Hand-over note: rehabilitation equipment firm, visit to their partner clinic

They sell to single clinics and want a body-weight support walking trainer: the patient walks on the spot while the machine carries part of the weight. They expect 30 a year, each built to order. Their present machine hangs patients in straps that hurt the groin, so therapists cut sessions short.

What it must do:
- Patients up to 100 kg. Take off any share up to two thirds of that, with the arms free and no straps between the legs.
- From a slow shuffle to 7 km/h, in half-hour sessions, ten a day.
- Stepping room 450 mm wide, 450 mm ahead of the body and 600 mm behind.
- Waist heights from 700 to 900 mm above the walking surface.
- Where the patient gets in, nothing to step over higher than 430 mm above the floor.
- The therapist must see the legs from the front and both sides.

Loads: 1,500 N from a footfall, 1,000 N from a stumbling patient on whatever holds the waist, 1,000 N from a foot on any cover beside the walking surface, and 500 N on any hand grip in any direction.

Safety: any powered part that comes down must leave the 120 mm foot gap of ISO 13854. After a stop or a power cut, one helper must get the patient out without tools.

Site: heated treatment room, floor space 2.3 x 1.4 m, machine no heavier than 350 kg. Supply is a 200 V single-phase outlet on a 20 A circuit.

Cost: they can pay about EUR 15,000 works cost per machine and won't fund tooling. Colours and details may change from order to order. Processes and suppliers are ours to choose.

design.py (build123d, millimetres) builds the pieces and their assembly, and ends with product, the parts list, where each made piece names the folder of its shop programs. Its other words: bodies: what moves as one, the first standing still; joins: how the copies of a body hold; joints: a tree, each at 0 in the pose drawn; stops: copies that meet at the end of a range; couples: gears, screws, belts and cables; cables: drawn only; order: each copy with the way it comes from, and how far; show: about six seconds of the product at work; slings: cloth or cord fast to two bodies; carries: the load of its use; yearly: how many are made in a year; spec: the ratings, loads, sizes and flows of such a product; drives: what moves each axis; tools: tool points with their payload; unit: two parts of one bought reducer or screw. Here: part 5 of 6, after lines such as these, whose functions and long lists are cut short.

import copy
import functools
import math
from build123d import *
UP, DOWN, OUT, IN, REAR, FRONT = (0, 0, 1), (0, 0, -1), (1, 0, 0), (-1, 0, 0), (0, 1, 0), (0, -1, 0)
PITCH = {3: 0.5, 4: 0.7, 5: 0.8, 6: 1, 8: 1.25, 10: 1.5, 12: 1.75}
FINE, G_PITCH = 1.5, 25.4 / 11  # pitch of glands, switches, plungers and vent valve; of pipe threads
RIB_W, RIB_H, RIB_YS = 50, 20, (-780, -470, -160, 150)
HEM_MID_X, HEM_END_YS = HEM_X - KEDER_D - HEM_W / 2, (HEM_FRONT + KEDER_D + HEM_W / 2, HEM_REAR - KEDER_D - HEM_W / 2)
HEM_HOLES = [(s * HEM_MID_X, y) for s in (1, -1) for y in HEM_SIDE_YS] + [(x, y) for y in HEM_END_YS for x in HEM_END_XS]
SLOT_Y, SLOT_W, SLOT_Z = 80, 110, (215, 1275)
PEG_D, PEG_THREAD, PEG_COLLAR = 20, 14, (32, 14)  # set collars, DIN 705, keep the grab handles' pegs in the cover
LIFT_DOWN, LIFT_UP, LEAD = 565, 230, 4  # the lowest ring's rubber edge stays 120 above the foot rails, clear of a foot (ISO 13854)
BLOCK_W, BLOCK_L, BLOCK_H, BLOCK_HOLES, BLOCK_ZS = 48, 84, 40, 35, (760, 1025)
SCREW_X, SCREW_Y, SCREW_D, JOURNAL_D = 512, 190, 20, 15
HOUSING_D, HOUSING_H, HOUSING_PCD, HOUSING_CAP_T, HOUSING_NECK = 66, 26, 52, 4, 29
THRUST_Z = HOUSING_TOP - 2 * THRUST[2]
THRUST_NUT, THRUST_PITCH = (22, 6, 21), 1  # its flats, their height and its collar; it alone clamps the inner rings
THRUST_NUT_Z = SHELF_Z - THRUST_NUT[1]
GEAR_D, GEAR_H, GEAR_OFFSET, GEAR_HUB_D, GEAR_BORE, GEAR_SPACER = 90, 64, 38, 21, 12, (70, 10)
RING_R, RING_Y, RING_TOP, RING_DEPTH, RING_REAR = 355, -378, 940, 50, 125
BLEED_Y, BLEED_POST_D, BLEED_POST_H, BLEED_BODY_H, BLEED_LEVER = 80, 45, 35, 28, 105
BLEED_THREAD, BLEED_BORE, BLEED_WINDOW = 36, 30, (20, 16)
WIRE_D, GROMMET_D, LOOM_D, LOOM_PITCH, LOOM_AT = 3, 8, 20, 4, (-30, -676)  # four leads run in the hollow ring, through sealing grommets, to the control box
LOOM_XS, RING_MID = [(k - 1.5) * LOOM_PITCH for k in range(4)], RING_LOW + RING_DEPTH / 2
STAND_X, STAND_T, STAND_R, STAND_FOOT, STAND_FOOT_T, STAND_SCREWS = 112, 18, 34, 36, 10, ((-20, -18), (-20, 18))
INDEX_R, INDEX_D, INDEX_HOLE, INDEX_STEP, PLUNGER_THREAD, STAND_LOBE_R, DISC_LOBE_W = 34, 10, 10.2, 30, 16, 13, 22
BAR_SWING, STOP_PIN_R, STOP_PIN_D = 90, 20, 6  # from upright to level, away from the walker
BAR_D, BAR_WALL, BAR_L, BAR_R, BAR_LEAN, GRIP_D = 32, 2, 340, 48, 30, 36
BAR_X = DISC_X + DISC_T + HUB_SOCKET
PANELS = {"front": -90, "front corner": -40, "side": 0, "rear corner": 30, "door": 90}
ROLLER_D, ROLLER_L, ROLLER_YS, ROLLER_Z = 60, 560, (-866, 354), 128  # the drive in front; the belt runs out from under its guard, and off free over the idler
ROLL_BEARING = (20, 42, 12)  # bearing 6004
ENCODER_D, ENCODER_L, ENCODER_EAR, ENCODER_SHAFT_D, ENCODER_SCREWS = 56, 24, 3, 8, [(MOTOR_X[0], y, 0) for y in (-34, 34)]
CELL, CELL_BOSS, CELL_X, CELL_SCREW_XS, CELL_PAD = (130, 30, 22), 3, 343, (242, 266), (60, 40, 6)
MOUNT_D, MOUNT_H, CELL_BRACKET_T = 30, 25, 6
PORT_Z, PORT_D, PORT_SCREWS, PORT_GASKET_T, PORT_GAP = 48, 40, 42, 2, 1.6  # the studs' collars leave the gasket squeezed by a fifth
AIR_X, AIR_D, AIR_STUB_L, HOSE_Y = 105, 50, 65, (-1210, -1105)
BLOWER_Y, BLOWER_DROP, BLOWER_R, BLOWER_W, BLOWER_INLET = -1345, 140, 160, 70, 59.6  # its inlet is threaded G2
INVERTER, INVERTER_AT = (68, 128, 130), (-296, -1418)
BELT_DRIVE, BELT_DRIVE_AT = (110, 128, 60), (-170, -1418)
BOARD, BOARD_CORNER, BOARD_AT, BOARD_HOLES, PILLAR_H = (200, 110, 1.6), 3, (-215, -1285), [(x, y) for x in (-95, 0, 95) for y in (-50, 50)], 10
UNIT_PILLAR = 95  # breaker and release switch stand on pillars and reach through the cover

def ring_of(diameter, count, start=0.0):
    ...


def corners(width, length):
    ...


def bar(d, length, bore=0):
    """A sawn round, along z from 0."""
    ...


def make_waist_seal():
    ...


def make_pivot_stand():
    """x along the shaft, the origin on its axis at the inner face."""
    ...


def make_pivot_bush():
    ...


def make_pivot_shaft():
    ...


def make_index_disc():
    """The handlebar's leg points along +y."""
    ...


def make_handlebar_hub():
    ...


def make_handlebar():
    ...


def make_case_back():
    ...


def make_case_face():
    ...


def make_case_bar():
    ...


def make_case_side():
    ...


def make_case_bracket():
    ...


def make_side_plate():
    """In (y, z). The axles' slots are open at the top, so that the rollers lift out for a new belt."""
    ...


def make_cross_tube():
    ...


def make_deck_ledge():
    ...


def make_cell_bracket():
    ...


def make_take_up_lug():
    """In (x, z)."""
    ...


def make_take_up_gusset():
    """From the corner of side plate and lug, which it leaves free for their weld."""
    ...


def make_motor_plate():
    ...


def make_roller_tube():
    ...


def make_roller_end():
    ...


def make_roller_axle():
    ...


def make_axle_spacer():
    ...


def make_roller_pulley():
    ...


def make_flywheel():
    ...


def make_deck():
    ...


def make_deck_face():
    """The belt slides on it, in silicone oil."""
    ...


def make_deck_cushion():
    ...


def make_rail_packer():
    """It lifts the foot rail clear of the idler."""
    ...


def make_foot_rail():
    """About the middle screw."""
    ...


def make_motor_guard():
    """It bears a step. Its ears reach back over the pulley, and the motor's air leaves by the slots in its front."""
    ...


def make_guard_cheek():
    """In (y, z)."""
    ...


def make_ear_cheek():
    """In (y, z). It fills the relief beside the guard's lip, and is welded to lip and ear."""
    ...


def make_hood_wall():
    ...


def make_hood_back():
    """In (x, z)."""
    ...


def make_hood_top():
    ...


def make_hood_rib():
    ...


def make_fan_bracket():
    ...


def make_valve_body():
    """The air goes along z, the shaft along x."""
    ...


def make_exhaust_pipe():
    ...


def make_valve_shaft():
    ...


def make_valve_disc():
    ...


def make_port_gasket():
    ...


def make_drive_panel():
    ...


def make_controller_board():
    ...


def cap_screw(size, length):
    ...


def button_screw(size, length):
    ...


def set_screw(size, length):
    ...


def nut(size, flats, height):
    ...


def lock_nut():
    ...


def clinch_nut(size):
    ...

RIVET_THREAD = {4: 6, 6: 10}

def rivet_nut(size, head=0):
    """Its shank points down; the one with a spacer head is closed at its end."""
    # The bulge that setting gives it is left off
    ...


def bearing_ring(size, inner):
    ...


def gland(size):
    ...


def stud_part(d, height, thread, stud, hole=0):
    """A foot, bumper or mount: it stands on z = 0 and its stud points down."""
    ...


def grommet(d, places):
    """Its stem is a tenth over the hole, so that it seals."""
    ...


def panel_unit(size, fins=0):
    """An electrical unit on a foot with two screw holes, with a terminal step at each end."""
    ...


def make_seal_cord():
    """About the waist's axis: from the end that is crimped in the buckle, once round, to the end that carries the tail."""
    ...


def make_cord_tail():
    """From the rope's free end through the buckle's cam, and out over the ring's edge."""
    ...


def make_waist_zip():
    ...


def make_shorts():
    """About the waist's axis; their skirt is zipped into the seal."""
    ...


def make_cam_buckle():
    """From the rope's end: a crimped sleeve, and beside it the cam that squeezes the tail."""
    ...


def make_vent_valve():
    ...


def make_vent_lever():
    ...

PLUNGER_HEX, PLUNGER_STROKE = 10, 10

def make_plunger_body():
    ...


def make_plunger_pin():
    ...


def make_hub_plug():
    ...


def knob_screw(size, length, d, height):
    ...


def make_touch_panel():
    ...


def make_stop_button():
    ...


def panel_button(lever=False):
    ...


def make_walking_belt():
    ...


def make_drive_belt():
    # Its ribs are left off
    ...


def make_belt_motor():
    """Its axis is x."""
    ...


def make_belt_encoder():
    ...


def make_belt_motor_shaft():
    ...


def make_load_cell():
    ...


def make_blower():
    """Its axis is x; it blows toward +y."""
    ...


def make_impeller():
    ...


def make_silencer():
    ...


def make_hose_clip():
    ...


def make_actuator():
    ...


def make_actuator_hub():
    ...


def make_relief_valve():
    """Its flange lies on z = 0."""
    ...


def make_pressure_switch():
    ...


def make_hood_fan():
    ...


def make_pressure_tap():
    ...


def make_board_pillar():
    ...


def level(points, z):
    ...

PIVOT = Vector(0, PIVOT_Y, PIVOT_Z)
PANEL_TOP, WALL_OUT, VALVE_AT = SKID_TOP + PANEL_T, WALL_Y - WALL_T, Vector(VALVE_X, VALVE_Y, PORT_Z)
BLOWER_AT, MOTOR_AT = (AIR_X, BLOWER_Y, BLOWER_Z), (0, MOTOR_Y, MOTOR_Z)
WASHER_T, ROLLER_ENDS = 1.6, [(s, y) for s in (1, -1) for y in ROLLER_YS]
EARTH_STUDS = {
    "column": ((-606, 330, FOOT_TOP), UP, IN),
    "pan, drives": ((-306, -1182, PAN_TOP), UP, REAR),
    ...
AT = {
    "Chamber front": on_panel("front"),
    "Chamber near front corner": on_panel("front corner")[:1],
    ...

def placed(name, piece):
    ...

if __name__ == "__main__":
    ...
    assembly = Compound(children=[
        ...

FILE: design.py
        *placed("Loom grommet", grommet(LOOM_D, LOOM_XS)),  # Loom grommet
        *placed("Waist seal", make_waist_seal()),  # Waist seal
        *placed("Waist zip", make_waist_zip()),  # Waist zip
        *placed("Shorts", make_shorts()),  # Shorts
        *placed("Seal cord", make_seal_cord()),  # Seal cord
        *placed("Cord tail", make_cord_tail()),  # Cord tail
        *placed("Cam buckle", make_cam_buckle()),  # Cam buckle
        *placed("Vent valve", make_vent_valve()),  # Vent valve
        *placed("Vent lever", make_vent_lever()),  # Vent lever
        *placed("Pivot stand", make_pivot_stand()),  # Pivot stand
        *placed("Stand screw", cap_screw(8, 20)),  # Stand screw
        *placed("Pivot bush", make_pivot_bush()),  # Pivot bush
        *placed("Stop pin", bar(STOP_PIN_D, 24)),  # Stop pin
        *placed("Plunger body", make_plunger_body()),  # Plunger body
        *placed("Plunger pin", make_plunger_pin()),  # Plunger pin
        *placed("Index disc", make_index_disc()),  # Index disc
        *placed("Handlebar hub", make_handlebar_hub()),  # Handlebar hub
        *placed("Handlebar", make_handlebar()),  # Handlebar
        *placed("Handlebar grip", bar(GRIP_D, 2 * (BAR_X - BAR_R), BAR_D)),  # Handlebar grip
        *placed("Pivot shaft", make_pivot_shaft()),  # Pivot shaft
        *placed("Hub screw", set_screw(8, 12)),  # Hub screw
        *placed("Hub plug", make_hub_plug()),  # Hub plug
        *placed("Case bracket", make_case_bracket()),  # Case bracket
        *placed("Red knob", knob_screw(8, 20, 28, 24)),  # Red knob
        *placed("Black knob", knob_screw(6, 16, 21, 18)),  # Black knob
        *placed("Case back", make_case_back()),  # Case back
        *placed("Case bar", make_case_bar()),  # Case bar
        *placed("Case face", make_case_face()),  # Case face
        *placed("Case side", make_case_side()),  # Case side
        *placed("Case screw", button_screw(4, 10)),  # Case screw
        *placed("Bracket nut", clinch_nut(4)),  # Bracket nut
        *placed("Bracket screw", button_screw(4, 10)),  # Bracket screw
        *placed("Touch panel", make_touch_panel()),  # Touch panel
        *placed("Touch panel nut", clinch_nut(4)),  # Touch panel nut
        *placed("Touch panel screw", button_screw(4, 10)),  # Touch panel screw
        *placed("Stop button", make_stop_button()),  # Stop button
        *placed("Reset button", panel_button()),  # Reset button
        *placed("Lift switch", panel_button(lever=True)),  # Lift switch
        *placed("Button nut", nut(22, 26, 5)),  # Button nut
        *placed("Case gland", gland(16)),  # Case gland
        *placed("Gland nut", nut(16, 20, 5)),  # Gland nut
        *placed("Load cell", make_load_cell()),  # Load cell
        *placed("Cell screw", cap_screw(6, 35)),  # Cell screw
        *placed("Deck mount", stud_part(MOUNT_D, MOUNT_H, 8, 8, 12)),  # Deck mount
        *placed("Deck mount screw", cap_screw(8, 16)),  # Deck mount screw
        *placed("Cross tube", make_cross_tube()),  # Cross tube
        *placed("Side plate", make_side_plate()),  # Side plate
        *placed("Deck ledge", make_deck_ledge()),  # Deck ledge
        *placed("Cell bracket", make_cell_bracket()),  # Cell bracket
        *placed("Take-up lug", make_take_up_lug()),  # Take-up lug
        *placed("Take-up gusset", make_take_up_gusset()),  # Take-up gusset
        *placed("Motor plate", make_motor_plate()),  # Motor plate
        *placed("Roller tube", make_roller_tube()),  # Roller tube
        *placed("Roller end", make_roller_end()),  # Roller end
        *placed("Roller pulley", make_roller_pulley()),  # Roller pulley
        *placed("Roller bearing outer", bearing_ring(ROLL_BEARING, False)),  # Roller bearing outer
        *placed("Roller bearing inner", bearing_ring(ROLL_BEARING, True)),  # Roller bearing inner
        *placed("Axle spacer", make_axle_spacer()),  # Axle spacer
        *placed("Roller axle", make_roller_axle()),  # Roller axle
        *placed("Take-up screw", cap_screw(8, 55)),  # Take-up screw
        *placed("Deck cushion", make_deck_cushion()),  # Deck cushion
        *placed("Deck", make_deck()),  # Deck
        *placed("Deck face", make_deck_face()),  # Deck face
        *placed("Rail packer", make_rail_packer()),  # Rail packer
        *placed("Foot rail", make_foot_rail()),  # Foot rail
        *placed("Deck nut", rivet_nut(6)),  # Deck nut
        *placed("Deck screw", button_screw(6, 45)),  # Deck screw
        *placed("Walking belt", make_walking_belt()),  # Walking belt
        *placed("Belt motor", make_belt_motor()),  # Belt motor
        *placed("Belt motor shaft", make_belt_motor_shaft()),  # Belt motor shaft
        *placed("Belt encoder", make_belt_encoder()),  # Belt encoder
        *placed("Encoder screw", cap_screw(3, 8)),  # Encoder screw
        *placed("Motor nut", nut(8, 14, 6.5)),  # Motor nut
        *placed("Motor washer", bar(16, WASHER_T, 8.4)),  # Motor washer
        *placed("Motor screw", cap_screw(8, 25)),  # Motor screw
        *placed("Flywheel", make_flywheel()),  # Flywheel
        *placed("Flywheel screw", set_screw(8, 16)),  # Flywheel screw
        *placed("Drive belt", make_drive_belt()),  # Drive belt
        *placed("Motor guard", make_motor_guard()),  # Motor guard
        *placed("Guard cheek", make_guard_cheek()),  # Guard cheek
        *placed("Ear cheek", make_ear_cheek()),  # Ear cheek
        *placed("Guard screw", button_screw(5, 8)),  # Guard screw
        *placed("Blower mount", stud_part(MOUNT_D, MOUNT_H, 8, 8, 12)),  # Blower mount
        *placed("Blower", make_blower()),  # Blower
        *placed("Blower impeller", make_impeller()),  # Blower impeller
        *placed("Blower screw", cap_screw(8, 16)),  # Blower screw
        *placed("Intake silencer", make_silencer()),  # Intake silencer
        *placed("Air hose", bar(AIR_D + 8, HOSE_Y[1] - HOSE_Y[0], AIR_D)),  # Air hose
        *placed("Hose clip", make_hose_clip()),  # Hose clip
        *placed("Port gasket", make_port_gasket()),  # Port gasket
        *placed("Port nut", lock_nut()),  # Port nut
        *placed("Valve body", make_valve_body()),  # Valve body
        *placed("Valve shaft", make_valve_shaft()),  # Valve shaft
        *placed("Valve disc", make_valve_disc()),  # Valve disc
        *placed("Disc screw", button_screw(3, 6)),  # Disc screw
        *placed("Valve actuator", make_actuator()),  # Valve actuator
        *placed("Valve actuator hub", make_actuator_hub()),  # Valve actuator hub
        *placed("Actuator screw", cap_screw(4, 50)),  # Actuator screw
        *placed("Exhaust pipe", make_exhaust_pipe()),  # Exhaust pipe
        *placed("Exhaust screw", set_screw(4, 6)),  # Exhaust screw
        *placed("Relief valve", make_relief_valve()),  # Relief valve
        *placed("Pressure switch", make_pressure_switch()),  # Pressure switch
        *placed("Motor gland", gland(16)),  # Motor gland
        *placed("Signal gland", gland(12)),  # Signal gland
        *placed("Pressure tap", make_pressure_tap()),  # Pressure tap
        *placed("Drive panel", make_drive_panel()),  # Drive panel
        *placed("Drive panel screw", cap_screw(8, 12)),  # Drive panel screw
        *placed("Blower inverter", panel_unit(INVERTER, 5)),  # Blower inverter
        *placed("Belt motor driver", panel_unit(BELT_DRIVE, 9)),  # Belt motor driver
        *placed("Drive unit nut", clinch_nut(4)),  # Drive unit nut
        *placed("Drive unit screw", cap_screw(4, 8)),  # Drive unit screw
        *placed("Board pillar", make_board_pillar()),  # Board pillar
        *placed("Controller board", make_controller_board()),  # Controller board
        *placed("Board screw", button_screw(3, 6)),  # Board screw
        *placed("Hood wall", make_hood_wall()),  # Hood wall
        *placed("Hood back", make_hood_back()),  # Hood back
        *placed("Hood top", make_hood_top()),  # Hood top
        *placed("Hood rib", make_hood_rib()),  # Hood rib
        *placed("Fan bracket", make_fan_bracket()),  # Fan bracket
        *placed("Fan bracket screw", cap_screw(4, 12)),  # Fan bracket screw
        *placed("Hood gland", gland(16)),  # Hood gland
        *placed("Hood gland nut", nut(16, 20, 5)),  # Hood gland nut
        *placed("Hood fan", make_hood_fan()),  # Hood fan
        *placed("Fan screw", button_screw(4, 35)),  # Fan screw
        *placed("Fan nut", nut(4, 7, 3.2)),  # Fan nut
        *placed("Hood screw", button_screw(4, 16)),  # Hood screw
    ])


# ---------------------------------------------------------------- the product

STEEL, ALU, BAR_ALU = "mild steel S235", "aluminium 5052-H32", "aluminium 6061-T6"
YELLOW, CREAM, GREY, BLACK, WHITE, ZINC, NEOPRENE = "#f2a20c paint", "#d6d5c0 paint", "#c4c2b6 paint", "black paint", "white paint", "zinc steel", "black rubber"
CLOTH_WHITE = "#eef0f2 plastic"
GUIDE = "linear guide size 25, profile rail 1200 with two blocks"
LEAD_SCREW = "trapezoidal lead screw Tr20 x 4, self-locking, with bronze flange nut"
GEARMOTOR = "worm gear motor 24 V 150 W, 10:1, 3.1 N m at 300 rpm, hollow shaft 12, with hand-released brake and absolute multi-turn encoder"
BELT_MOTOR = "DC treadmill motor 180 V 1 kW, 3.8 N m at 2500 rpm, open-vented, with thermal cut-out"
BLOWER = "centrifugal blower with motor 200 V 0.75 kW, 7.5 kPa and 2.5 m3/min at 6800 rpm"
ACTUATOR = "rotary servo actuator 24 V 8 W, 1.5 N m, springs open without power"
PLUNGER = "spring index plunger M16 x 1.5 with rest position, hardened pin 10"
HAND_VENT = "quarter-turn plug valve DN25, M36 x 1.5, with lever and position switch, NC 24 V 2 A"


def made(folder, material, finish, **more):
    return {"folder": folder, "material": material, "finish": finish, **more}


def bought(name, finish, material, grams, threads=()):
    return {"bought": name, "finish": finish, "material": material, "grams": grams, **({"threads": list(threads)} if threads else {})}


def male(size, length, pitch=None):
    return [{"male": True, "d": size, "pitch": pitch or PITCH[size], "from": [0, 0, 0], "to": [0, 0, -length]}]


def female(size, depth, mouths, way=DOWN, pitch=None):
    return [{"male": False, "d": size, "pitch": pitch or PITCH[size], "from": list(p), "to": list(Vector(p) + Vector(way) * depth)} for p in mouths]


def stud_thread(size, first, last):
    return [{"male": True, "d": size, "pitch": PITCH[size], "from": [0, 0, first], "to": [0, 0, last]}]


SPACER_NUT = bought("closed-end rivet nut M6 with spacer head 12 x 4", ZINC, "cold-heading steel C10C", 8, female(6, RIVET_THREAD[6], [(0, 0, -6)]))
FLUSH_NUT = bought("flush rivet nut M4", ZINC, "cold-heading steel C10C", 1.2, female(4, RIVET_THREAD[4], [(0, 0, -4)]))
GLAND_NUT = bought("panel nut M16 x 1.5", "black plastic", "PA6", 1, female(16, 5, [(0, 0, 5)], DOWN, FINE))
TOOTHED_WASHER = bought("toothed lock washer DIN 6798 A M4", ZINC, "spring steel", 0.1)
SEAM_TAPE = bought("weldable PVC-coated seam tape 40, cut to length", CLOTH_WHITE, "fabric", 30)
RING_LUG = bought("crimp ring lug M4, 2.5 mm2", "tin", "copper", 1.5)
RUBBER_MOUNT = bought("rubber mount 30 x 25, M8 male and female", "black rubber", "rubber NR", 45, male(8, 8) + female(8, 12, [(0, 0, MOUNT_H)]))
PIECES = {
    "Chamber front": made("front_panel", "fabric", CLOTH_WHITE),
    "Chamber near front corner": made("near_front_corner_panel", "fabric", CLOTH_WHITE),
    "Chamber far front corner": made("far_front_corner_panel", "fabric", CLOTH_WHITE),
    "Chamber near side": made("near_side_panel", "fabric", CLOTH_WHITE),
    "Chamber far side": made("far_side_panel", "fabric", CLOTH_WHITE),
    "Chamber near rear corner": made("near_rear_corner_panel", "fabric", CLOTH_WHITE),
    "Chamber far rear corner": made("far_rear_corner_panel", "fabric", CLOTH_WHITE),
    "Chamber door": made("door_panel", "fabric", CLOTH_WHITE),
    "Chamber near front tape": SEAM_TAPE,
    "Chamber far front tape": SEAM_TAPE,
    "Chamber near front side tape": SEAM_TAPE,
    "Chamber far front side tape": SEAM_TAPE,
    "Chamber near rear side tape": SEAM_TAPE,
    "Chamber far rear side tape": SEAM_TAPE,
    "Chamber near door tape": SEAM_TAPE,
    "Chamber far door tape": SEAM_TAPE,
    "Chamber front window": made("front_window", "PVC", "clear", flexible=True),
    "Chamber side window": made("side_window", "PVC", "clear", flexible=True),
    "Chamber quarter window": made("quarter_window", "PVC", "clear", flexible=True),
    "Chamber zip": bought("airtight zip 620, on weldable tape", "light grey plastic", "fabric", 110),
    "Chamber key port": bought("weld-on port 20 with screw cap", CLOTH_WHITE, "PVC", 6),
    "Chamber hem": made("chamber_hem", "fabric", CLOTH_WHITE),
    "Chamber hem keder": bought("keder cord 6, PVC-coated", CLOTH_WHITE, "fabric", 150),
    "Chamber top": made("chamber_top", "fabric", CLOTH_WHITE),
    "Chamber top keder": bought("keder cord 6, PVC-coated, for the ring", CLOTH_WHITE, "fabric", 55),
    "Floor pan": made("floor_pan", STEEL, YELLOW),
    "Near rail": made("near_rail", STEEL, YELLOW),
    "Far rail": made("far_rail", STEEL, YELLOW),
    "Rear tube": made("rear_tube", STEEL, YELLOW),
    "Front tube": made("front_tube", STEEL, YELLOW),
    "Rail cap": made("rail_cap", STEEL, YELLOW),
    "Front wall": made("front_wall", STEEL, YELLOW),
    "Air stub": made("air_stub", STEEL, YELLOW),
    "Air scoop": made("air_scoop", STEEL, YELLOW),
    "Pan rib": made("pan_rib", STEEL, YELLOW),
    "Cell pad": made("cell_pad", STEEL, YELLOW),
    "Skid": made("skid", STEEL, YELLOW),
    "Skid boss": made("skid_boss", STEEL, YELLOW),
    "Outrigger": made("outrigger", STEEL, YELLOW),
    "Column pad": made("column_pad", STEEL, YELLOW),
    "Foot boss": made("foot_boss", STEEL, YELLOW),
    "Valve stud": bought("weld stud M5 x 60 with collar", ZINC, STEEL, 9, stud_thread(5, PORT_GAP, 60)),
    "Relief stud": bought("weld stud M5 x 25 with collar", ZINC, STEEL, 4, stud_thread(5, PORT_GAP, 25)),
    "Earth stud": bought("earthing weld stud M4 x 8 with flange 12", "copper", STEEL, 2, stud_thread(4, 0, 8)),
    "Cover earth stud": {"bought": "STUD M4x10"},
    "Bond washer": TOOTHED_WASHER,
    "Bond lug": RING_LUG,
    "Bond tab": bought("earth tab 6.3 for M4, with locking receptacle 2.5 mm2", "tin", "brass C360", 2),
    "Bond nut": {"bought": "ISO4032 M4"},
    "Duct bush": bought("push-in cable bush 30", "black rubber", "TPE", 2),
    "Duct sleeve": bought("push-in cable sleeve 30 x 50", "black rubber", "TPE", 8),
    "Hem nut": SPACER_NUT,
    "Hood nut": FLUSH_NUT,
    "Fan bracket nut": FLUSH_NUT,
    "Hood foam": bought("self-adhesive foam tape 20 x 3, 380 long", "black rubber", "foam", 3),
    "Levelling foot": bought("levelling glide M10 x 25, steel pad 44", "zinc steel", "mild steel S235", 75, male(10, 25)),
    "Blanking plug": bought("blanking plug 20", "black rubber", "rubber", 4),
    "Mains inlet": bought("locking mains inlet 250 V 20 A, D size", "blue plastic", "PA6-GF30 V0", 20),
    "Inlet screw": {"bought": "ISO7380 M3x6"},
    "Main switch": bought("two-pole rocker main switch 250 V 20 A, on a D-size plate", "black plastic", "PA6-GF30 V0", 20),
    "Hem gasket": made("hem_gasket", "foam", "black rubber"),
    "Side hem strip": made("side_hem_strip", BAR_ALU, WHITE),
    "End hem strip": made("end_hem_strip", BAR_ALU, WHITE),
    "Hem screw": {"bought": "ISO7380 M6x25"},
    "Step tread": made("step_tread", STEEL, YELLOW),
    "Step cheek": made("step_cheek", STEEL, YELLOW),
    "Step back": made("step_back", STEEL, YELLOW),
    "Step sole": bought("rubber edge trim 8 x 10 for 3 mm sheet, 270 long", "black rubber", "rubber", 19),
    "Step trim": bought("rubber edge trim 8 x 10 for 3 mm sheet, 400 long", "black rubber", "rubber", 28),
    "Step mat": bought("self-adhesive non-slip mat 240 x 360 x 1", "black rubber", "rubber", 104),
    "Step nut": FLUSH_NUT,
    "Step screw": {"bought": "ISO4762 M4x12"},
    "Foot plate": made("foot_plate", STEEL, BLACK),
    "Post": made("post", STEEL, BLACK),
    "Guide seat": made("guide_seat", STEEL, BLACK),
    "Peg socket": made("peg_socket", STEEL, BLACK),
    "Rear post": made("rear_post", STEEL, BLACK),
    "Edge angle": made("edge_angle", STEEL, BLACK),
    "Cover foam": bought("self-adhesive foam tape 20 x 3, 1214 long", "black rubber", "foam", 9),
    "Bearing shelf": made("bearing_shelf", STEEL, BLACK),
    "Shelf gusset": made("shelf_gusset", STEEL, BLACK),
    "Head plate": made("head_plate", STEEL, BLACK),
    "Cover nut": {"bought": "CLINCH M4"},
    "Face nut": {"bought": "CLINCH M4"},
    "Driver nut": FLUSH_NUT,
    "Power panel nut": FLUSH_NUT,
    "Column bolt": {"bought": "ISO4762 M10x16"},
    "Column dowel": {"bought": "ISO2338 8x16"},
    "Foot shim": bought("slotted machine shim 35 x 30 for M10, 0.05 to 2 thick", "stainless steel", "stainless steel 304", 6),
    "Jack screw": {"bought": "ISO4026 M8x12"},
    "Bumper": bought("rubber buffer 25 x 25, M6", "black rubber", "rubber NR", 20, male(6, 6)),
    "Guide rail": bought(GUIDE, "steel", "bearing steel 100Cr6", 3850),
    "Rail screw": {"bought": "ISO4762 M6x20"},
    "Guide block": bought(GUIDE, "steel", "bearing steel 100Cr6", 510, female(6, 8, level(corners(BLOCK_HOLES, BLOCK_HOLES), BLOCK_H))),
    "Block screw": {"bought": "ISO4762 M6x20"},
    "Carriage plate": made("carriage_plate", STEEL, YELLOW),
    "Block pad": made("block_pad", STEEL, YELLOW),
    "Arm cheek": made("arm_cheek", STEEL, YELLOW),
    "Nut shelf": made("nut_shelf", STEEL, YELLOW),
    "Lead screw": bought(LEAD_SCREW, "steel", "steel C45", 2000, [{"male": True, "d": JOURNAL_D, "pitch": THRUST_PITCH, "from": [0, 0, THRUST_Z], "to": [0, 0, THRUST_NUT_Z - 1]}]),
    "Lead nut": bought(LEAD_SCREW, "bronze", "phosphor bronze", 290),
    "Nut screw": {"bought": "ISO4762 M5x20"},
    "Thrust housing": made("thrust_housing", BAR_ALU, "aluminium"),
    "Thrust bearing outer": {"bought": "BEARING 6202"},
    "Thrust bearing inner": {"bought": "BEARING 6202"},
    "Thrust cap": made("thrust_cap", STEEL, ZINC),
    "Thrust nut": bought("self-locking bearing nut M15 x 1 with collar", "blackened steel", "steel C45", 25, female(JOURNAL_D, THRUST_Z - THRUST_NUT_Z, [(0, 0, 0)], UP, THRUST_PITCH)),
    "Gear spacer": made("gear_spacer", ALU, "aluminium"),
    "Housing screw": {"bought": "ISO4762 M6x55"},
    "Steady bush": made("steady_bush", "acetal (POM)", "white plastic"),
    "Steady washer": bought("heavy washer DIN 7349 M5", ZINC, STEEL, 2.4),
    "Steady screw": {"bought": "ISO7380 M5x16"},
    "Lift key": bought("parallel key DIN 6885 A 4 x 4 x 30", "steel", "steel C45", 4),
    "Lift gearmotor": bought(GEARMOTOR, "dark grey paint", "aluminium A380", 2880, [t for s in (1, -1) for t in female(6, 13, level(ring_of(HOUSING_PCD, 4, 45), s * GEAR_H / 2), (0, 0, -s))]),
    "Lift gearmotor hub": bought(GEARMOTOR, "steel", "steel C45", 320),
    "Limit switch": bought("inductive limit switch 24 V, 5 mm range", "blue plastic", "PBT-GF30", 60),
    "Switch screw": {"bought": "ISO4762 M3x25"},
    "Lift driver": bought("DC servo driver 24 V 10 A, 20 A peak, with brake output, limit inputs, master-follower link and RS-485", "black plastic", "aluminium 6063-T6", 250),
    "Driver screw": {"bought": "ISO4762 M4x12"},
    "Inner face": made("inner_face", ALU, YELLOW),
    "Face screw": {"bought": "ISO7380 M4x8", "finish": YELLOW},
    "Slot strip": made("slot_strip", ALU, BLACK),
    "Strip nut": {"bought": "CLINCH M4"},
    "Strip screw": {"bought": "ISO7380 M4x6", "finish": YELLOW},
    "Near cover": made("near_cover", ALU, CREAM),
    "Far cover": made("far_cover", ALU, CREAM),
    "Near cap": made("near_cap", ALU, CREAM),
    "Far cap": made("far_cap", ALU, CREAM),
    "Vent cap": bought("mushroom vent cap 63", "black plastic", "ABS", 90),
    "Cover screw": {"bought": "ISO7380 M4x10"},
    "Grab handle": made("grab_handle", STEEL, YELLOW),
    "Handle plug": made("handle_plug", STEEL, YELLOW),
    "Handle foot": made("handle_foot", STEEL, YELLOW),
    "Handle peg": made("handle_peg", STEEL, YELLOW),
    "Handle sleeve": bought("foam grip tube 25 x 30", "black rubber", "foam", 25),
    "Handle collar": bought("set collar DIN 705 A 20", ZINC, STEEL, 52, female(6, (PEG_COLLAR[0] - PEG_D) / 2, [(PEG_COLLAR[0] / 2, 0, PEG_COLLAR[1] / 2)], IN)),
    "Handle screw": {"bought": "ISO4026 M6x8"},
    "Handle backer": made("handle_backer", BAR_ALU, "aluminium"),
    "Backer screw": {"bought": "ISO10642 M10x25"},
    "Tie bar": made("tie_bar", STEEL, YELLOW),
    "Tie plug": made("tie_plug", STEEL, YELLOW),
    "Tie screw": {"bought": "ISO4762 M10x20"},
    "Power panel": made("power_panel", ALU, "aluminium"),
    "Power unit nut": {"bought": "CLINCH M4"},
    "Power panel screw": {"bought": "ISO4762 M4x12"},
    "Unit pillar": bought("hexagon spacer M4 x 95, steel", ZINC, STEEL, 38, male(4, 8) + female(4, 10, [(0, 0, UNIT_PILLAR)])),
    "Leakage breaker": bought("earth leakage and overload breaker 2P 250 V 20 A 15 mA", "light grey plastic", "PA6-GF30 V0", 220),
    "Mains filter": bought("mains filter 250 V 20 A, low leakage", ZINC, "steel DC01", 350),
    "Safety contactor": bought("safety contactor 3P 25 A with mirror contact, coil 24 V 5 W", "dark grey plastic", "PA6-GF30 V0", 480),
    "Power supply": bought("power supply 200 V to 24 V 500 W, with fused outputs of 3 A for the controls and 18 A for the lift", "aluminium", ALU, 1200),
    "Safety relay": bought("two-channel safety relay 24 V 3 W, with monitored reset and feedback loop", "yellow plastic", "PA6-GF30 V0", 190),
    "Lift battery": bought("sealed lead battery pack 24 V 5 Ah, 75 A for 5 s, with 40 A fuse and bracket", "black plastic", "ABS V0", 3700),
    "Battery charger": bought("DC UPS module 24 V 40 A, which charges a lead battery at 1.2 A up to 27.3 V, tests it and has a battery-good contact", "light grey plastic", ALU, 450),
    "Fuse block": bought("fuse block 32 V, with a slow fuse of 15 A for each lift driver and one of 2 A for the release switch", "black plastic", "PA6-GF30 V0", 120),
    "Lift contactor": bought("DC contactor 2P 24 V 25 A with mirror contact, coil 24 V 4 W", "dark grey plastic", "PA6-GF30 V0", 350),
    "Release switch": bought("guarded hold-to-run switch 2P 24 V 3 A", "red plastic", "PA6-GF30 V0", 90),
    "Power unit screw": {"bought": "ISO4762 M4x8"},
    "Earth lock washer": TOOTHED_WASHER,
    "Earth lug": RING_LUG,
    "Earth screw": {"bought": "ISO4762 M4x8"},
    "Tablet folio": bought("folio stand for a 10 inch tablet", "#352c2c plastic", "ABS", 220),
    "Tablet": bought("10 inch tablet with its own battery and radio", "#0c0c12 plastic", "PC-ABS", 560),
    "Ring bottom": made("ring_bottom", STEEL, YELLOW),
    "Ring rim": made("ring_rim", STEEL, YELLOW),
    "Ring back": made("ring_back", STEEL, YELLOW),
    "Collar": made("collar", STEEL, YELLOW),
    "Ring top": made("ring_top", STEEL, YELLOW),
    "Stand pad": made("stand_pad", STEEL, YELLOW),
    "Collar bead": made("collar_bead", STEEL, YELLOW),
    "Vent post": made("vent_post", STEEL, YELLOW),
    "Bridge": made("bridge", STEEL, YELLOW),
    "Bridge lug": made("bridge_lug", STEEL, YELLOW),
    "Leg screw": {"bought": "ISO7380 M8x10"},
    "Arm shim": made("arm_shim", "stainless steel 304", "stainless steel"),
    "Arm washer": {"bought": "ISO7089 M12"},
    "Arm bolt": {"bought": "ISO4762 M12x25"},
    "Desk pad": made("desk_pad", "ABS", "white plastic"),
    "Clamp nut": SPACER_NUT,
    "Ring gasket": made("ring_gasket", "foam", "black rubber"),
    "Clamp ring": made("clamp_ring", ALU, "aluminium"),
    "Clamp screw": {"bought": "ISO7380 M6x25"},
    "Ring safety edge": bought("self-adhesive safety edge 24 x 30, NC contact 24 V 1 A, made up as a ring of 596", "black rubber", "rubber EPDM", 470),
    "Rear safety edge": bought("self-adhesive safety edge 24 x 30 x 680, NC contact 24 V 1 A", "black rubber", "rubber EPDM", 170),
    "Air probe": bought("push-in air temperature probe, NTC 10k, for a hole of 8", "black rubber", "TPE", 4),
    "Lead grommet": bought("sealing grommet 8 for a lead of 3", "black rubber", "TPE", 0.5),
    "Loom grommet": bought("sealing grommet 20 for four leads of 3", "black rubber", "TPE", 2),
    "Waist seal": made("waist_seal", "fabric", NEOPRENE),
    "Waist zip": bought("airtight separable zip 1480, on neoprene tape", NEOPRENE, "fabric", 170),
    "Shorts": bought("airtight neoprene shorts with zip skirt, size M", NEOPRENE, "fabric", 480),
    "Seal cord": bought("braided polyester rope 16", "white fabric", "fabric", 330),
    "Cord tail": bought("braided polyester cord 12", "black fabric", "fabric", 25),
    "Cam buckle": bought("cam buckle for cord 12, with a crimp sleeve for rope 16, holds 1.5 kN", "stainless steel", "stainless steel 304", 30),
    "Vent valve": bought(HAND_VENT, "chrome", "brass CW617N", 190, male(BLEED_THREAD, 12, FINE)),
    "Vent lever": bought(HAND_VENT, "black plastic", "PA6-GF30", 45),
    "Pivot stand": made("pivot_stand", BAR_ALU, "aluminium"),
    "Stand screw": {"bought": "ISO4762 M8x20"},
    "Pivot bush": made("pivot_bush", "phosphor bronze", "bronze"),
    "Stop pin": bought("hardened dowel pin ISO 8734 6 m6 x 24", "steel", "bearing steel 100Cr6", 5),
    "Plunger body": bought(PLUNGER, "blackened steel", STEEL, 35, male(PLUNGER_THREAD, STAND_T, FINE)),
    "Plunger pin": bought(PLUNGER, "black plastic", "steel C45", 35),
    "Index disc": made("index_disc", "structural steel S355", "dark grey paint"),
    "Handlebar hub": made("handlebar_hub", STEEL, YELLOW),
    "Handlebar": made("handlebar", STEEL, YELLOW),
    "Handlebar grip": bought("foam grip tube 32 x 36", "black rubber", "foam", 15),
    "Pivot shaft": made("pivot_shaft", "stainless steel 304", "stainless steel"),
    "Hub screw": {"bought": "ISO4026 M8x12"},
    "Hub plug": bought("push-in plug 20", "#f2a20c plastic", "TPE", 2),
    "Case bracket": made("case_bracket", STEEL, YELLOW),
    "Red knob": bought("knob screw M8 x 20, steel stud", "red plastic", "PA6", 22, male(8, 20)),
    "Black knob": bought("knob screw M6 x 16, steel stud", "black plastic", "PA6", 11, male(6, 16)),
    "Case back": made("case_back", ALU, GREY),
    "Case bar": made("case_bar", BAR_ALU, GREY),
    "Case face": made("case_face", ALU, GREY),
    "Case side": made("case_side", ALU, GREY),
    "Case screw": {"bought": "ISO7380 M4x10", "finish": "blackened steel"},
    "Bracket nut": {"bought": "CLINCH M4"},
    "Bracket screw": {"bought": "ISO7380 M4x10"},
    "Touch panel": bought("5.7 inch touch panel 24 V 6 W, RS-485", "black plastic", "PC-ABS V0", 420),
    "Touch panel nut": {"bought": "CLINCH M4"},
    "Touch panel screw": {"bought": "ISO7380 M4x10"},
    "Stop button": bought("emergency stop button 22 mm, three NC contacts 24 V 3 A", "red plastic", "PA6", 50, male(22, 14, FINE)),
    "Reset button": bought("push button 22 mm, one NO contact 24 V 3 A", "blue plastic", "PA6", 35, male(22, 14, FINE)),
    "Lift switch": bought("hold-to-run selector switch 22 mm, up and down, with a second contact for up, 24 V 3 A", "black plastic", "PA6", 45, male(22, 14, FINE)),
    "Button nut": bought("panel nut M22 x 1.5", "black plastic", "PA6", 3, female(22, 5, [(0, 0, 5)], DOWN, FINE)),
    "Case gland": {"bought": "GLAND M16"},
    "Gland nut": GLAND_NUT,
    "Load cell": bought("beam load cell 200 kg, safe to 150 %, 5 V, 2 mV/V", "aluminium", BAR_ALU, 210, female(8, 14, [(CELL_X, 0, CELL_BOSS + CELL[2])])),
    "Cell screw": {"bought": "ISO4762 M6x35"},
    "Deck mount": RUBBER_MOUNT,
    "Deck mount screw": {"bought": "ISO4762 M8x16"},
    "Cross tube": made("cross_tube", STEEL, BLACK),
    "Side plate": made("side_plate", STEEL, BLACK),
    "Deck ledge": made("deck_ledge", STEEL, BLACK),
    "Cell bracket": made("cell_bracket", STEEL, BLACK),
    "Take-up lug": made("take_up_lug", STEEL, BLACK),
    "Take-up gusset": made("take_up_gusset", STEEL, BLACK),
    "Motor plate": made("motor_plate", STEEL, BLACK),
    "Roller tube": made("roller_tube", STEEL, ZINC),
    "Roller end": made("roller_end", BAR_ALU, "aluminium"),
    "Roller pulley": made("roller_pulley", BAR_ALU, "aluminium"),
    "Roller bearing outer": {"bought": "BEARING 6004"},
    "Roller bearing inner": {"bought": "BEARING 6004"},
    "Axle spacer": made("axle_spacer", STEEL, ZINC),
    "Roller axle": made("roller_axle", "steel C45", "blackened steel"),
    "Take-up screw": {"bought": "ISO4762 M8x55"},
    "Deck cushion": made("deck_cushion", "rubber NR", "black rubber"),
    "Deck": made("deck", "plywood", BLACK),
    "Deck face": made("deck_face", "phenolic laminate", "black plastic"),
    "Rail packer": made("rail_packer", "rubber NR", "black rubber"),
    "Foot rail": made("foot_rail", ALU, YELLOW),
    "Deck nut": bought("flush rivet nut M6", ZINC, "cold-heading steel C10C", 4, female(6, RIVET_THREAD[6], [(0, 0, -6)])),
    "Deck screw": {"bought": "ISO7380 M6x45"},
    "Walking belt": bought("endless treadmill belt 500 x 2620 x 1.6", "black rubber", "rubber", 2340),
    "Belt motor": bought(BELT_MOTOR, BLACK, STEEL, 7750, female(3, 8, ENCODER_SCREWS, OUT)),
    "Belt motor shaft": bought(BELT_MOTOR, "steel", "steel C45", 440),
    "Belt encoder": bought("optical kit encoder 5 V, 100 lines, for a shaft of 8", "black plastic", "PC", 45),
    "Encoder screw": {"bought": "ISO4762 M3x8"},
    "Motor nut": bought("hexagon weld nut DIN 929 M8", "steel", STEEL, 6, female(8, 6.5, [(0, 0, 6.5)])),
    "Motor washer": {"bought": "ISO7089 M8"},
    "Motor screw": {"bought": "ISO4762 M8x25"},
    "Flywheel": made("flywheel", "steel C45", "blackened steel"),
    "Flywheel screw": {"bought": "ISO4026 M8x16"},
    "Drive belt": bought("ribbed belt 6 PJ 508", "black rubber", "rubber", 30),
    "Motor guard": made("motor_guard", ALU, BLACK),
    "Guard cheek": made("guard_cheek", ALU, BLACK),
    "Ear cheek": made("ear_cheek", ALU, BLACK),
    "Guard screw": {"bought": "ISO7380 M5x8"},
    "Blower mount": RUBBER_MOUNT,
    "Blower": bought(BLOWER, "light grey paint", "aluminium A356", 13000, [{"male": True, "d": BLOWER_INLET, "pitch": G_PITCH, "from": [-BLOWER_W / 2 - 1, 0, 0], "to": [-BLOWER_W / 2 - 25, 0, 0]}]),
    "Blower impeller": bought(BLOWER, "aluminium", "aluminium A356", 3000),
    "Blower screw": {"bought": "ISO4762 M8x16"},
    "Intake silencer": bought("intake filter and silencer G2", BLACK, "steel DC01", 700, female(BLOWER_INLET, 24, [(0, 0, 0)], UP, G_PITCH)),
    "Air hose": bought("rubber air hose 50", "black rubber", "rubber EPDM", 90),
    "Hose clip": bought("worm-drive hose clip 50 to 70", "stainless steel", "stainless steel 304", 25),
    "Port gasket": made("port_gasket", "rubber EPDM", "black rubber"),
    "Port nut": {"bought": "ISO7040 M5"},
    "Valve body": made("valve_body", BAR_ALU, "aluminium"),
    "Valve shaft": made("valve_shaft", "stainless steel 303", "stainless steel"),
    "Valve disc": made("valve_disc", "stainless steel 304", "stainless steel"),
    "Disc screw": {"bought": "ISO7380 M3x6"},
    "Valve actuator": bought(ACTUATOR, "black plastic", "PA6-GF30", 170),
    "Valve actuator hub": bought(ACTUATOR, "steel", STEEL, 20),
    "Actuator screw": {"bought": "ISO4762 M4x50"},
    "Exhaust pipe": made("exhaust_pipe", BAR_ALU, "aluminium"),
    "Exhaust screw": {"bought": "ISO4026 M4x6"},
    "Relief valve": bought("spring relief valve DN40, opens at 5 kPa, passes 2.5 m3/min at 6 kPa", "aluminium", "aluminium A356", 300),
    "Pressure switch": bought("pressure switch M12 x 1.5, NC contact 24 V 2 A, opens at 5.5 kPa", "black plastic", "PA6-GF30", 70, male(12, 9, FINE)),
    "Motor gland": {"bought": "GLAND M16"},
    "Signal gland": {"bought": "GLAND M12"},
    "Pressure tap": bought("hose barb M5 for 4 mm tube", "brass", "brass C360", 3, male(5, 5)),
    "Drive panel": made("drive_panel", ALU, "aluminium"),
    "Drive panel screw": {"bought": "ISO4762 M8x12"},
    "Blower inverter": bought("inverter 200 V 0.75 kW 5 A, RS-485", "dark grey plastic", "PC-ABS V0", 1100),
    "Belt motor driver": bought("PWM driver, 200 V in, 180 V 8 A out, 12 A peak, with dynamic brake and RS-485", "aluminium", "aluminium 6063-T6", 700),
    "Drive unit nut": {"bought": "CLINCH M4"},
    "Drive unit screw": {"bought": "ISO4762 M4x8"},
    "Board pillar": bought("hexagon spacer M3 x 10", "brass", "brass C360", 2, male(3, 5) + female(3, 7, [(0, 0, PILLAR_H)])),
    "Controller board": made("controller_board", "FR4", "green"),
    "Board screw": {"bought": "ISO7380 M3x6"},
    "Hood wall": made("hood_wall", ALU, CREAM),
    "Hood back": made("hood_back", ALU, CREAM),
    "Hood top": made("hood_top", ALU, CREAM),
    "Hood rib": made("hood_rib", BAR_ALU, CREAM),
    "Fan bracket": made("fan_bracket", ALU, "aluminium"),
    "Fan bracket screw": {"bought": "ISO4762 M4x12"},
    "Hood gland": {"bought": "GLAND M16"},
    "Hood gland nut": GLAND_NUT,
    "Hood fan": bought("fan 120 mm 24 V 4 W, 2.4 m3/min", "black plastic", "PBT-GF30 V0", 160),
    "Fan screw": {"bought": "ISO7380 M4x35"},
    "Fan nut": {"bought": "ISO4032 M4"},
    "Hood screw": {"bought": "ISO7380 M4x16"},
}


def copies(*names):
    return [f"{name}-{k + 1}" for name in names for k in range(len(AT[name]))]


def sided(side, *names):
    """The copies on the near side (1) or on the far one (-1)."""
    return [c for name in names for k, c in enumerate(copies(name)) if (2 * k < len(AT[name])) == (side > 0)]


def some(name, *numbers):
    return [f"{name}-{k}" for k in numbers]

def halves(names):
    return names[:len(names) // 2], names[len(names) // 2:]


def hem_copies(name, x=None, y=None):
    """Those along one side of the hem, or between the corners of one end."""
    return [c for c, (u, v) in zip(copies(name), HEM_HOLES) if u == x or (v == y and abs(u) < HEM_MID_X)]


def joined(how, pieces, others):
    return [[a, b, how] for a in pieces for b in others]


def paired(how, pieces, others):
    return [[a, b, how] for a, b in zip(pieces, others)]


def put(what, way=None, travel=0):
    return {"put": what, "from": list(way), "travel": travel} if way else {"put": what}


def led(what, *path):
    return {"put": what, "path": [list(move) for move in path]}


def group(name, *steps):
    return {"group": name, "steps": list(steps)}


def both_sides(name, travel, way=1):
    return [put(sided(s, name), (s * way, 0, 0), travel) for s in SIDES]


SIDES = {1: "near", -1: "far"}
RAILS = copies("Near rail", "Far rail")
CHAMBER = [f"Chamber {side}{name}-1" for side, names in (("near ", PANELS), ("far ", list(PANELS)[::-1])) for name in names if abs(PANELS[name]) != 90]
CHAMBER = ["Chamber front-1", *CHAMBER[:3], "Chamber door-1", *CHAMBER[3:]]  # its panels, in turn round it
SEAMS = ("front", "front side", "rear side", "door")
TAPES = [f"Chamber {side} {name} tape-1" for side, names in (("near", SEAMS), ("far", SEAMS[::-1])) for name in names]
GLAZED = list(zip(copies("Chamber front window", "Chamber side window", "Chamber quarter window"), CHAMBER[:1] + 2 * copies("Chamber near side", "Chamber far side")))
ROLLER_HEADS = ["Roller end-1", "Roller end-2", "Roller pulley-1", "Roller end-3"]
CASE_PARTS = ("Case back", "Case bar", "Case face", "Case side", "Case screw", "Bracket nut", "Bracket screw", "Touch panel", "Touch panel nut", "Touch panel screw", "Stop button", "Reset button", "Lift switch", "Button nut", "Case gland", "Gland nut")

BODIES = {
    "frame": copies("Floor pan"),
    "ring": copies("Guide block", "Block screw", "Carriage plate", "Block pad", "Arm cheek", "Nut shelf", "Lead nut", "Nut screw", "Ring bottom", "Ring rim", "Ring back", "Collar", "Ring top",
                   "Stand pad", "Collar bead", "Vent post", "Bridge", "Bridge lug", "Leg screw", "Arm shim", "Arm washer", "Arm bolt", "Desk pad", "Clamp nut", "Ring gasket", "Clamp ring", "Clamp screw",
                   "Chamber top", "Chamber top keder", "Waist seal", "Waist zip", "Shorts", "Seal cord", "Cord tail", "Cam buckle", "Ring safety edge", "Rear safety edge", "Air probe", "Lead grommet", "Loom grommet",
                   "Vent valve", "Pivot stand", "Stand screw", "Pivot bush", "Stop pin", "Plunger body", "Case bracket", "Red knob", "Black knob", *CASE_PARTS),
    "handlebar": copies("Index disc", "Handlebar hub", "Handlebar", "Handlebar grip", "Pivot shaft", "Hub screw", "Hub plug"),
    **{f"{SIDES[s]} lock pin": sided(s, "Plunger pin") for s in SIDES},
    "vent lever": copies("Vent lever"),
    **{f"{SIDES[s]} screw": sided(s, "Lead screw", "Thrust bearing inner", "Thrust nut", "Lift key", "Lift gearmotor hub") for s in SIDES},
    "drive roller": ["Roller tube-1", "Roller end-1", "Roller pulley-1", *some("Roller bearing outer", 1, 3)],
    "idler": ["Roller tube-2", *some("Roller end", 2, 3), *some("Roller bearing outer", 2, 4)],
    "belt rotor": copies("Belt motor shaft", "Flywheel", "Flywheel screw"),
    "impeller": copies("Blower impeller"),
    "butterfly": copies("Valve shaft", "Valve disc", "Disc screw", "Valve actuator hub"),
}


def side_joins(s):
    rail, cover, cap = (copies(f"{SIDES[s].title()} {name}") for name in ("rail", "cover", "cap"))
    riggers, bosses, posts = sided(s, "Outrigger"), sided(s, "Foot boss"), sided(s, "Post", "Rear post")
    angles = sided(s, "Edge angle")
    return [
        *joined("weld", sided(s, "Rail cap") + riggers + bosses[:2], rail),
        *paired("weld", bosses[2:], riggers),
        *joined("weld", sided(s, "Column pad"), riggers),
        *paired("weld", sided(s, "Cell pad"), some("Pan rib", 1, len(RIB_YS))),
        *joined("crimp", sided(s, "Hood nut") + hem_copies("Hem nut", x=s * HEM_MID_X), rail),
        *joined("press", sided(s, "Blanking plug", "Duct sleeve"), rail),
        *joined("glue", sided(s, "Hood foam"), rail), *paired("glue", sided(s, "Cover foam"), angles),
        *joined("press", sided(s, "Column dowel"), sided(s, "Column pad")),
        *joined("weld", posts + angles, sided(s, "Foot plate", "Head plate")),
        *joined("weld", sided(s, "Guide seat", "Peg socket", "Shelf gusset"), posts[:1]),
        *joined("weld", sided(s, "Shelf gusset"), sided(s, "Bearing shelf")),
        *[j for name in ("Cover nut", "Face nut") for nuts, angle in zip(halves(sided(s, name)), angles) for j in joined("press", nuts, [angle])],
        *joined("press", sided(s, "Strip nut"), sided(s, "Slot strip")),
        *joined("crimp", sided(s, "Driver nut"), posts[1:]),
        *joined("crimp", sided(s, "Deck nut"), sided(s, "Deck ledge")),
        *joined("weld", sided(s, "Bearing shelf"), posts),
        *joined("weld", sided(s, "Block pad", "Arm cheek", "Nut shelf"), sided(s, "Carriage plate")),
        *joined("weld", cap, cover),
        *joined("weld", sided(s, "Handle plug", "Handle foot"), sided(s, "Grab handle")),
        *paired("weld", sided(s, "Handle peg"), sided(s, "Handle plug", "Handle foot")),
        *joined("glue", sided(s, "Handle sleeve"), sided(s, "Grab handle")),
        *joined("press", sided(s, "Pivot bush", "Stop pin"), sided(s, "Pivot stand")),
        *joined("weld", sided(s, "Index disc") + copies("Handlebar"), sided(s, "Handlebar hub")),
        *joined("press", sided(s, "Hub plug"), sided(s, "Handlebar hub")),
        *joined("weld", copies("Cross tube") + sided(s, "Deck ledge", "Cell bracket", "Take-up lug", "Take-up gusset"), sided(s, "Side plate")),
        *joined("weld", copies("Cross tube")[2:], sided(s, "Deck ledge")),
        *joined("weld", sided(s, "Take-up gusset"), sided(s, "Take-up lug")[1:]),
    ]


JOINS = [
    # The pan's welds are airtight, and dressed flush where the hem gasket lies
    *joined("weld", copies("Floor pan", "Rear tube", "Front tube", "Front wall", "Pan rib"), RAILS),
    *joined("weld", copies("Rear tube", "Front tube", "Front wall", "Pan rib", "Skid", "Air scoop"), copies("Floor pan")),
    *joined("weld", copies("Air stub", "Valve stud", "Relief stud"), copies("Front wall")),
    *paired("weld", copies("Skid boss"), [skid for skid in copies("Skid") for _ in range(2)]),
    *paired("weld", copies("Earth stud"), ["Foot plate-2", "Floor pan-1", "Far rail-1", "Pan rib-2", *2 * ["Far rail-1"], "Deck ledge-2"]),
    *paired("press", copies("Cover earth stud"), copies("Far cover", "Hood back")),
    *[j for y, piece in zip(HEM_END_YS, copies("Front wall", "Rear tube")) for j in joined("crimp", hem_copies("Hem nut", y=y), [piece])],
    *joined("press", copies("Duct bush"), copies("Far rail")),
    *joined("crimp", copies("Fan bracket nut"), copies("Far rail")),
    *joined("crimp", copies("Step nut"), copies("Near rail")),
    *joined("weld", copies("Step tread", "Step back"), copies("Step cheek")),
    *paired("glue", copies("Step sole", "Step trim", "Step mat"), copies("Step cheek", "Step tread", "Step tread")),
    *joined("crimp", copies("Power panel nut"), ["Rear post-2"]),
    *joined("press", copies("Power unit nut"), copies("Power panel")),
    *joined("press", copies("Drive unit nut"), copies("Drive panel")),
    *side_joins(1), *side_joins(-1),
    *joined("weld", copies("Tie plug"), copies("Tie bar")),
    ["Vent cap-1", "Far cap-1", "snap"],
    ["Tablet-1", "Tablet folio-1", "press"],  # it is clipped into the folio's shell
    ["Tablet folio-1", "Near cap-1", "rests"],
    # The ring's welds are airtight too, and the screws in its top go in with thread sealant
    *joined("weld", copies("Ring rim", "Ring back", "Collar"), copies("Ring bottom", "Ring top")),
    ["Ring back-1", "Ring rim-1", "weld"],
    ["Collar bead-1", "Collar-1", "weld"],
    *joined("weld", copies("Vent post", "Stand pad"), copies("Ring top")),
    *joined("crimp", copies("Clamp nut"), copies("Ring bottom")),
    *joined("weld", copies("Ring rim", "Ring top", "Ring bottom", "Bridge lug"), copies("Bridge")),
    ["Desk pad-1", "Bridge-1", "glue"],
    *paired("glue", copies("Ring safety edge", "Rear safety edge"), copies("Clamp ring", "Ring bottom")),
    *paired("press", copies("Air probe", "Lead grommet", "Loom grommet"), copies("Collar", "Ring top", "Ring bottom", "Collar", "Ring top", "Case back")),
    # The chamber's seams are high-frequency welds
    *paired("weld", TAPES, CHAMBER), *paired("weld", TAPES, CHAMBER[1:] + CHAMBER[:1]),
    *joined("weld", CHAMBER + TAPES, copies("Chamber hem", "Chamber top")),
    *joined("weld", CHAMBER[::2], copies("Chamber hem keder")),
    *paired("weld", copies("Chamber top keder", "Chamber zip"), copies("Chamber top", "Chamber door")),
    *[[pane, panel, "glue"] for pane, panel in GLAZED], *joined("glue", copies("Chamber key port"), copies("Chamber door")),
    *joined("sew", copies("Waist zip"), copies("Waist seal", "Shorts")),  # one half of the zip to each
    ["Waist seal-1", "Collar-1", "press"],  # it is stretched over the collar's bead
    ["Seal cord-1", "Waist seal-1", "tie"],  # drawn tight by its tail, the rope locks the seal's skirt under the bead
    ["Cord tail-1", "Seal cord-1", "tie"],  # spliced into its free end, and whipped
    ["Cam buckle-1", "Seal cord-1", "crimp"],
    ["Cam buckle-1", "Cord tail-1", "clamp"],
    ["Handlebar grip-1", "Handlebar-1", "glue"],
    *joined("weld", some("Case bar", 1, 3), copies("Case back")),
    *joined("weld", some("Case bar", 2, 4), copies("Case face")),
    *joined("press", copies("Bracket nut"), copies("Case back")),
    *joined("press", copies("Touch panel nut"), copies("Case face")),
    *joined("weld", some("Cross tube", 1, 2) + copies("Motor nut"), copies("Motor plate")),
    *paired("press", ROLLER_HEADS, 2 * copies("Roller tube")),
    *paired("press", copies("Roller bearing outer"), ROLLER_HEADS),
    *paired("glue", copies("Roller bearing inner"), 2 * copies("Roller axle")),  # retaining compound
    ["Deck face-1", "Deck-1", "glue"],
    *joined("weld", copies("Guard cheek", "Ear cheek"), copies("Motor guard")),
    *joined("press", copies("Air hose"), copies("Air stub", "Blower")),  # the hose is pushed on by hand, and its clips hold it
    *joined("clamp", copies("Hose clip"), copies("Air hose")),
    *joined("weld", copies("Hood back", "Hood top"), copies("Hood wall")),
    *joined("weld", copies("Hood rib"), copies("Hood wall")),
    *paired("weld", copies("Hood rib"), copies("Hood top", "Hood back", "Hood back")),
]


def hinge(name, on, moves, point, axis, **more):
    return {"name": name, "type": "hinge", "on": on, "moves": moves, "at": list(point), "axis": list(axis), **more}


def locks(travel):
    return {f"{side} lock": travel for side in SIDES.values()}


BAR_RANGE = [-BAR_LEAN, BAR_SWING - BAR_LEAN]
JOINTS = [
    {"name": "lift", "type": "slide", "on": "frame", "moves": "ring", "at": [0, SLOT_Y, RING_TOP], "axis": list(UP), "range": [-LIFT_DOWN, LIFT_UP]},
    *[hinge(f"{SIDES[s]} screw", "frame", f"{SIDES[s]} screw", (s * SCREW_X, SCREW_Y, THRUST_Z), UP) for s in SIDES],
    *[{"name": f"{SIDES[s]} lock", "type": "slide", "on": "ring", "moves": f"{SIDES[s]} lock pin", "at": list(PIVOT + (s * STAND_X, 0, INDEX_R)), "axis": [-s, 0, 0], "range": [0, PLUNGER_STROKE],
       "holds_by": sided(s, "Plunger pin", "Plunger body")} for s in SIDES],
    hinge("handlebar", "ring", "handlebar", PIVOT, OUT, range=BAR_RANGE, after=locks(PLUNGER_STROKE), holds_by=["Plunger pin-1", "Index disc-1"]),
    hinge("hand vent", "ring", "vent lever", (0, BLEED_Y, RING_TOP), UP, range=[0, 90], holds_by=["Vent lever-1", "Vent valve-1"]),
    hinge("belt", "frame", "drive roller", (0, ROLLER_YS[0], ROLLER_Z), IN),
    hinge("idler", "frame", "idler", (0, ROLLER_YS[1], ROLLER_Z), IN),
    hinge("belt rotor", "frame", "belt rotor", MOTOR_AT, IN),
    hinge("blower", "frame", "impeller", BLOWER_AT, OUT),
    hinge("bleed valve", "frame", "butterfly", VALVE_AT, OUT, range=[0, 90]),
]


def studs(*names):
    return [f"Earth stud-{list(EARTH_STUDS).index(name) + 1}" for name in names]


def bond_steps(*names):
    stacks = dict(zip(EARTH_STUDS, zip(copies("Bond washer"), copies("Bond lug", "Bond tab"), copies("Bond nut"))))
    return [put([piece], EARTH_STUDS[name][1], 30) for name in names for piece in stacks[name]]


# The screws of whatever turns or shakes (lead screws, hubs, pulleys, valve disc, deck, motor, mounts, backing bars) go in with medium threadlocker
def base_steps():
    return [
        put(copies("Floor pan")),
        put(copies("Near rail"), OUT, 60), put(copies("Far rail"), IN, 60),
        put(copies("Rear tube", "Front tube", "Front wall", "Pan rib", "Skid"), UP, 100),
        put(some("Rail cap", 1, 3), FRONT, 20), put(some("Rail cap", 2, 4), REAR, 20),
        led(copies("Air stub", "Valve stud", "Relief stud"), (0, -45, 0), (0, 0, 100)),
        put(copies("Cell pad", "Skid boss", "Air scoop") + studs("pan, drives", "rib, treadmill"), UP, 100), put(studs("rail, inlet", "rail, panel"), IN, 20), put(studs("rail, hood"), OUT, 20),
        *both_sides("Outrigger", 30),
        put(copies("Column pad"), UP, 30),
        put(copies("Foot boss"), DOWN, 30),
        put(copies("Levelling foot"), DOWN, 40),
        put(copies("Hem nut", "Fan bracket nut"), UP, 30), *both_sides("Hood nut", 20), *both_sides("Hood foam", 20), put(copies("Step nut"), OUT, 20),
        *both_sides("Blanking plug", 20), *both_sides("Duct sleeve", 60), put(["Duct bush-1"], IN, 20), put(["Duct bush-2"], OUT, 20),
        *bond_steps("pan, drives", "rail, hood", "rib, treadmill", "rail, inlet", "rail, panel"),
        put(copies("Mains inlet", "Main switch"), REAR, 30), put(copies("Inlet screw"), REAR, 20),
    ]


def air_steps():
    return [
        group("bleed valve",
              put(copies("Valve body")), put(copies("Valve shaft"), IN, 70), put(copies("Valve disc"), FRONT, 40), put(copies("Disc screw"), FRONT, 40),
              put(copies("Valve actuator", "Valve actuator hub"), IN, 30), put(copies("Actuator screw"), IN, 60)),
        led(copies("Port gasket"), (0, -65, 0), (0, 0, 100)),
        led(["@bleed valve", "Relief valve-1"], (0, -65, 0), (0, 0, 100)),
        led(copies("Port nut"), (0, -80, 0), (0, 0, 100)),
        put(copies("Exhaust pipe"), FRONT, 450), put(copies("Exhaust screw"), UP, 30),
        led(copies("Motor gland", "Signal gland", "Pressure tap", "Pressure switch"), (0, -50, 0), (0, 0, 100)),
        led(copies("Air hose"), (0, -45, 0), (0, 0, 100)),
        led(copies("Hose clip")[1:], (0, -100, 0), (0, 0, 100)),
        led(copies("Hose clip")[:1], (0, -30, 0), (0, 0, 100)),
        put(copies("Blower mount"), UP, 100),
        group("blower", put(copies("Blower", "Blower impeller")), put(copies("Intake silencer"), IN, 40)),
        led(["@blower"], (0, -26, 0), (0, 0, 150)),
        put(copies("Blower screw"), UP, 40),
    ]


def panel_steps():
    return [
        group("drive panel", put(copies("Drive panel")), put(copies("Drive unit nut"), DOWN, 10)),
        put(["@drive panel"], UP, 100), put(copies("Drive panel screw"), UP, 100),
        put(copies("Blower inverter", "Belt motor driver", "Board pillar"), UP, 100), put(copies("Drive unit screw"), UP, 150),
        put(copies("Controller board"), UP, 150), put(copies("Board screw"), UP, 150),
        put(copies("Fan bracket"), UP, 100), put(copies("Fan bracket screw"), UP, 250), put(copies("Hood gland", "Fan screw"), IN, 40),
        put(copies("Hood fan"), OUT, 40), put(copies("Hood gland nut", "Fan nut"), OUT, 30),
    ]


def treadmill_steps():
    def roller(k):
        ends = [(s, k + 1 - s) for s in SIDES]
        return [put(some("Roller tube", k)), *[put([ROLLER_HEADS[n - 1]], (s, 0, 0), 30) for s, n in ends],
                *[put([f"Roller bearing {ring}-{n}" for ring in ("outer", "inner")], (s, 0, 0), 20) for s, n in ends],
                put(some("Roller axle", k), OUT, 700), *[put(some("Axle spacer", n), (s, 0, 0), 40) for s, n in ends]]

    return [
        put(copies("Load cell"), UP, 60), put(copies("Cell screw", "Deck mount"), UP, 60),
        group("treadmill frame",
              put(["Side plate-1"]), put(copies("Cross tube"), DOWN, 30), put(["Side plate-2"], UP, 100), put(copies("Deck ledge", "Motor plate"), UP, 100),
              *both_sides("Cell bracket", 30), *both_sides("Take-up lug", 30), *both_sides("Take-up gusset", 30), put(copies("Motor nut"), DOWN, 40),
              put(studs("treadmill"), OUT, 50), *bond_steps("treadmill"), put(copies("Deck nut"), UP, 30)),
        put(["@treadmill frame"], UP, 100), put(copies("Deck mount screw", "Deck cushion"), UP, 60),
        group("drive roller", *roller(1)), group("idler", *roller(2)),
        group("deck", put(copies("Deck")), put(copies("Deck face"), UP, 10)),
        # The drive belt is hung on its pulley before the axles drop into the side plates
        group("belt run", put(copies("Walking belt")), put(["@deck"], IN, 650), put(["@idler", "@drive roller"], IN, 650), put(copies("Drive belt"), IN, 60)),
        put(["@belt run"], UP, 150),
        led(some("Take-up screw", 1, 3), (0, -56, 0), (0, 0, 100)), led(some("Take-up screw", 2, 4), (0, 56, 0), (0, 0, 100)),
        put(copies("Rail packer"), UP, 60), put(copies("Foot rail"), UP, 60), put(copies("Deck screw"), UP, 60),
        group("belt motor", put(copies("Belt motor", "Belt motor shaft")), put(copies("Flywheel"), IN, 80), put(copies("Flywheel screw"), REAR, 70),
              put(copies("Belt encoder"), OUT, 30), put(copies("Encoder screw"), OUT, 30)),
        led(["@belt motor"], (25, 0, 0), (0, 0, 150)), put(copies("Motor washer"), UP, 130), put(copies("Motor screw"), UP, 130),
        group("motor guard", put(copies("Motor guard")), *both_sides("Guard cheek", 20), put(copies("Ear cheek"), UP, 60)),
        put(["@motor guard"], UP, 130), *both_sides("Guard screw", 20),
    ]
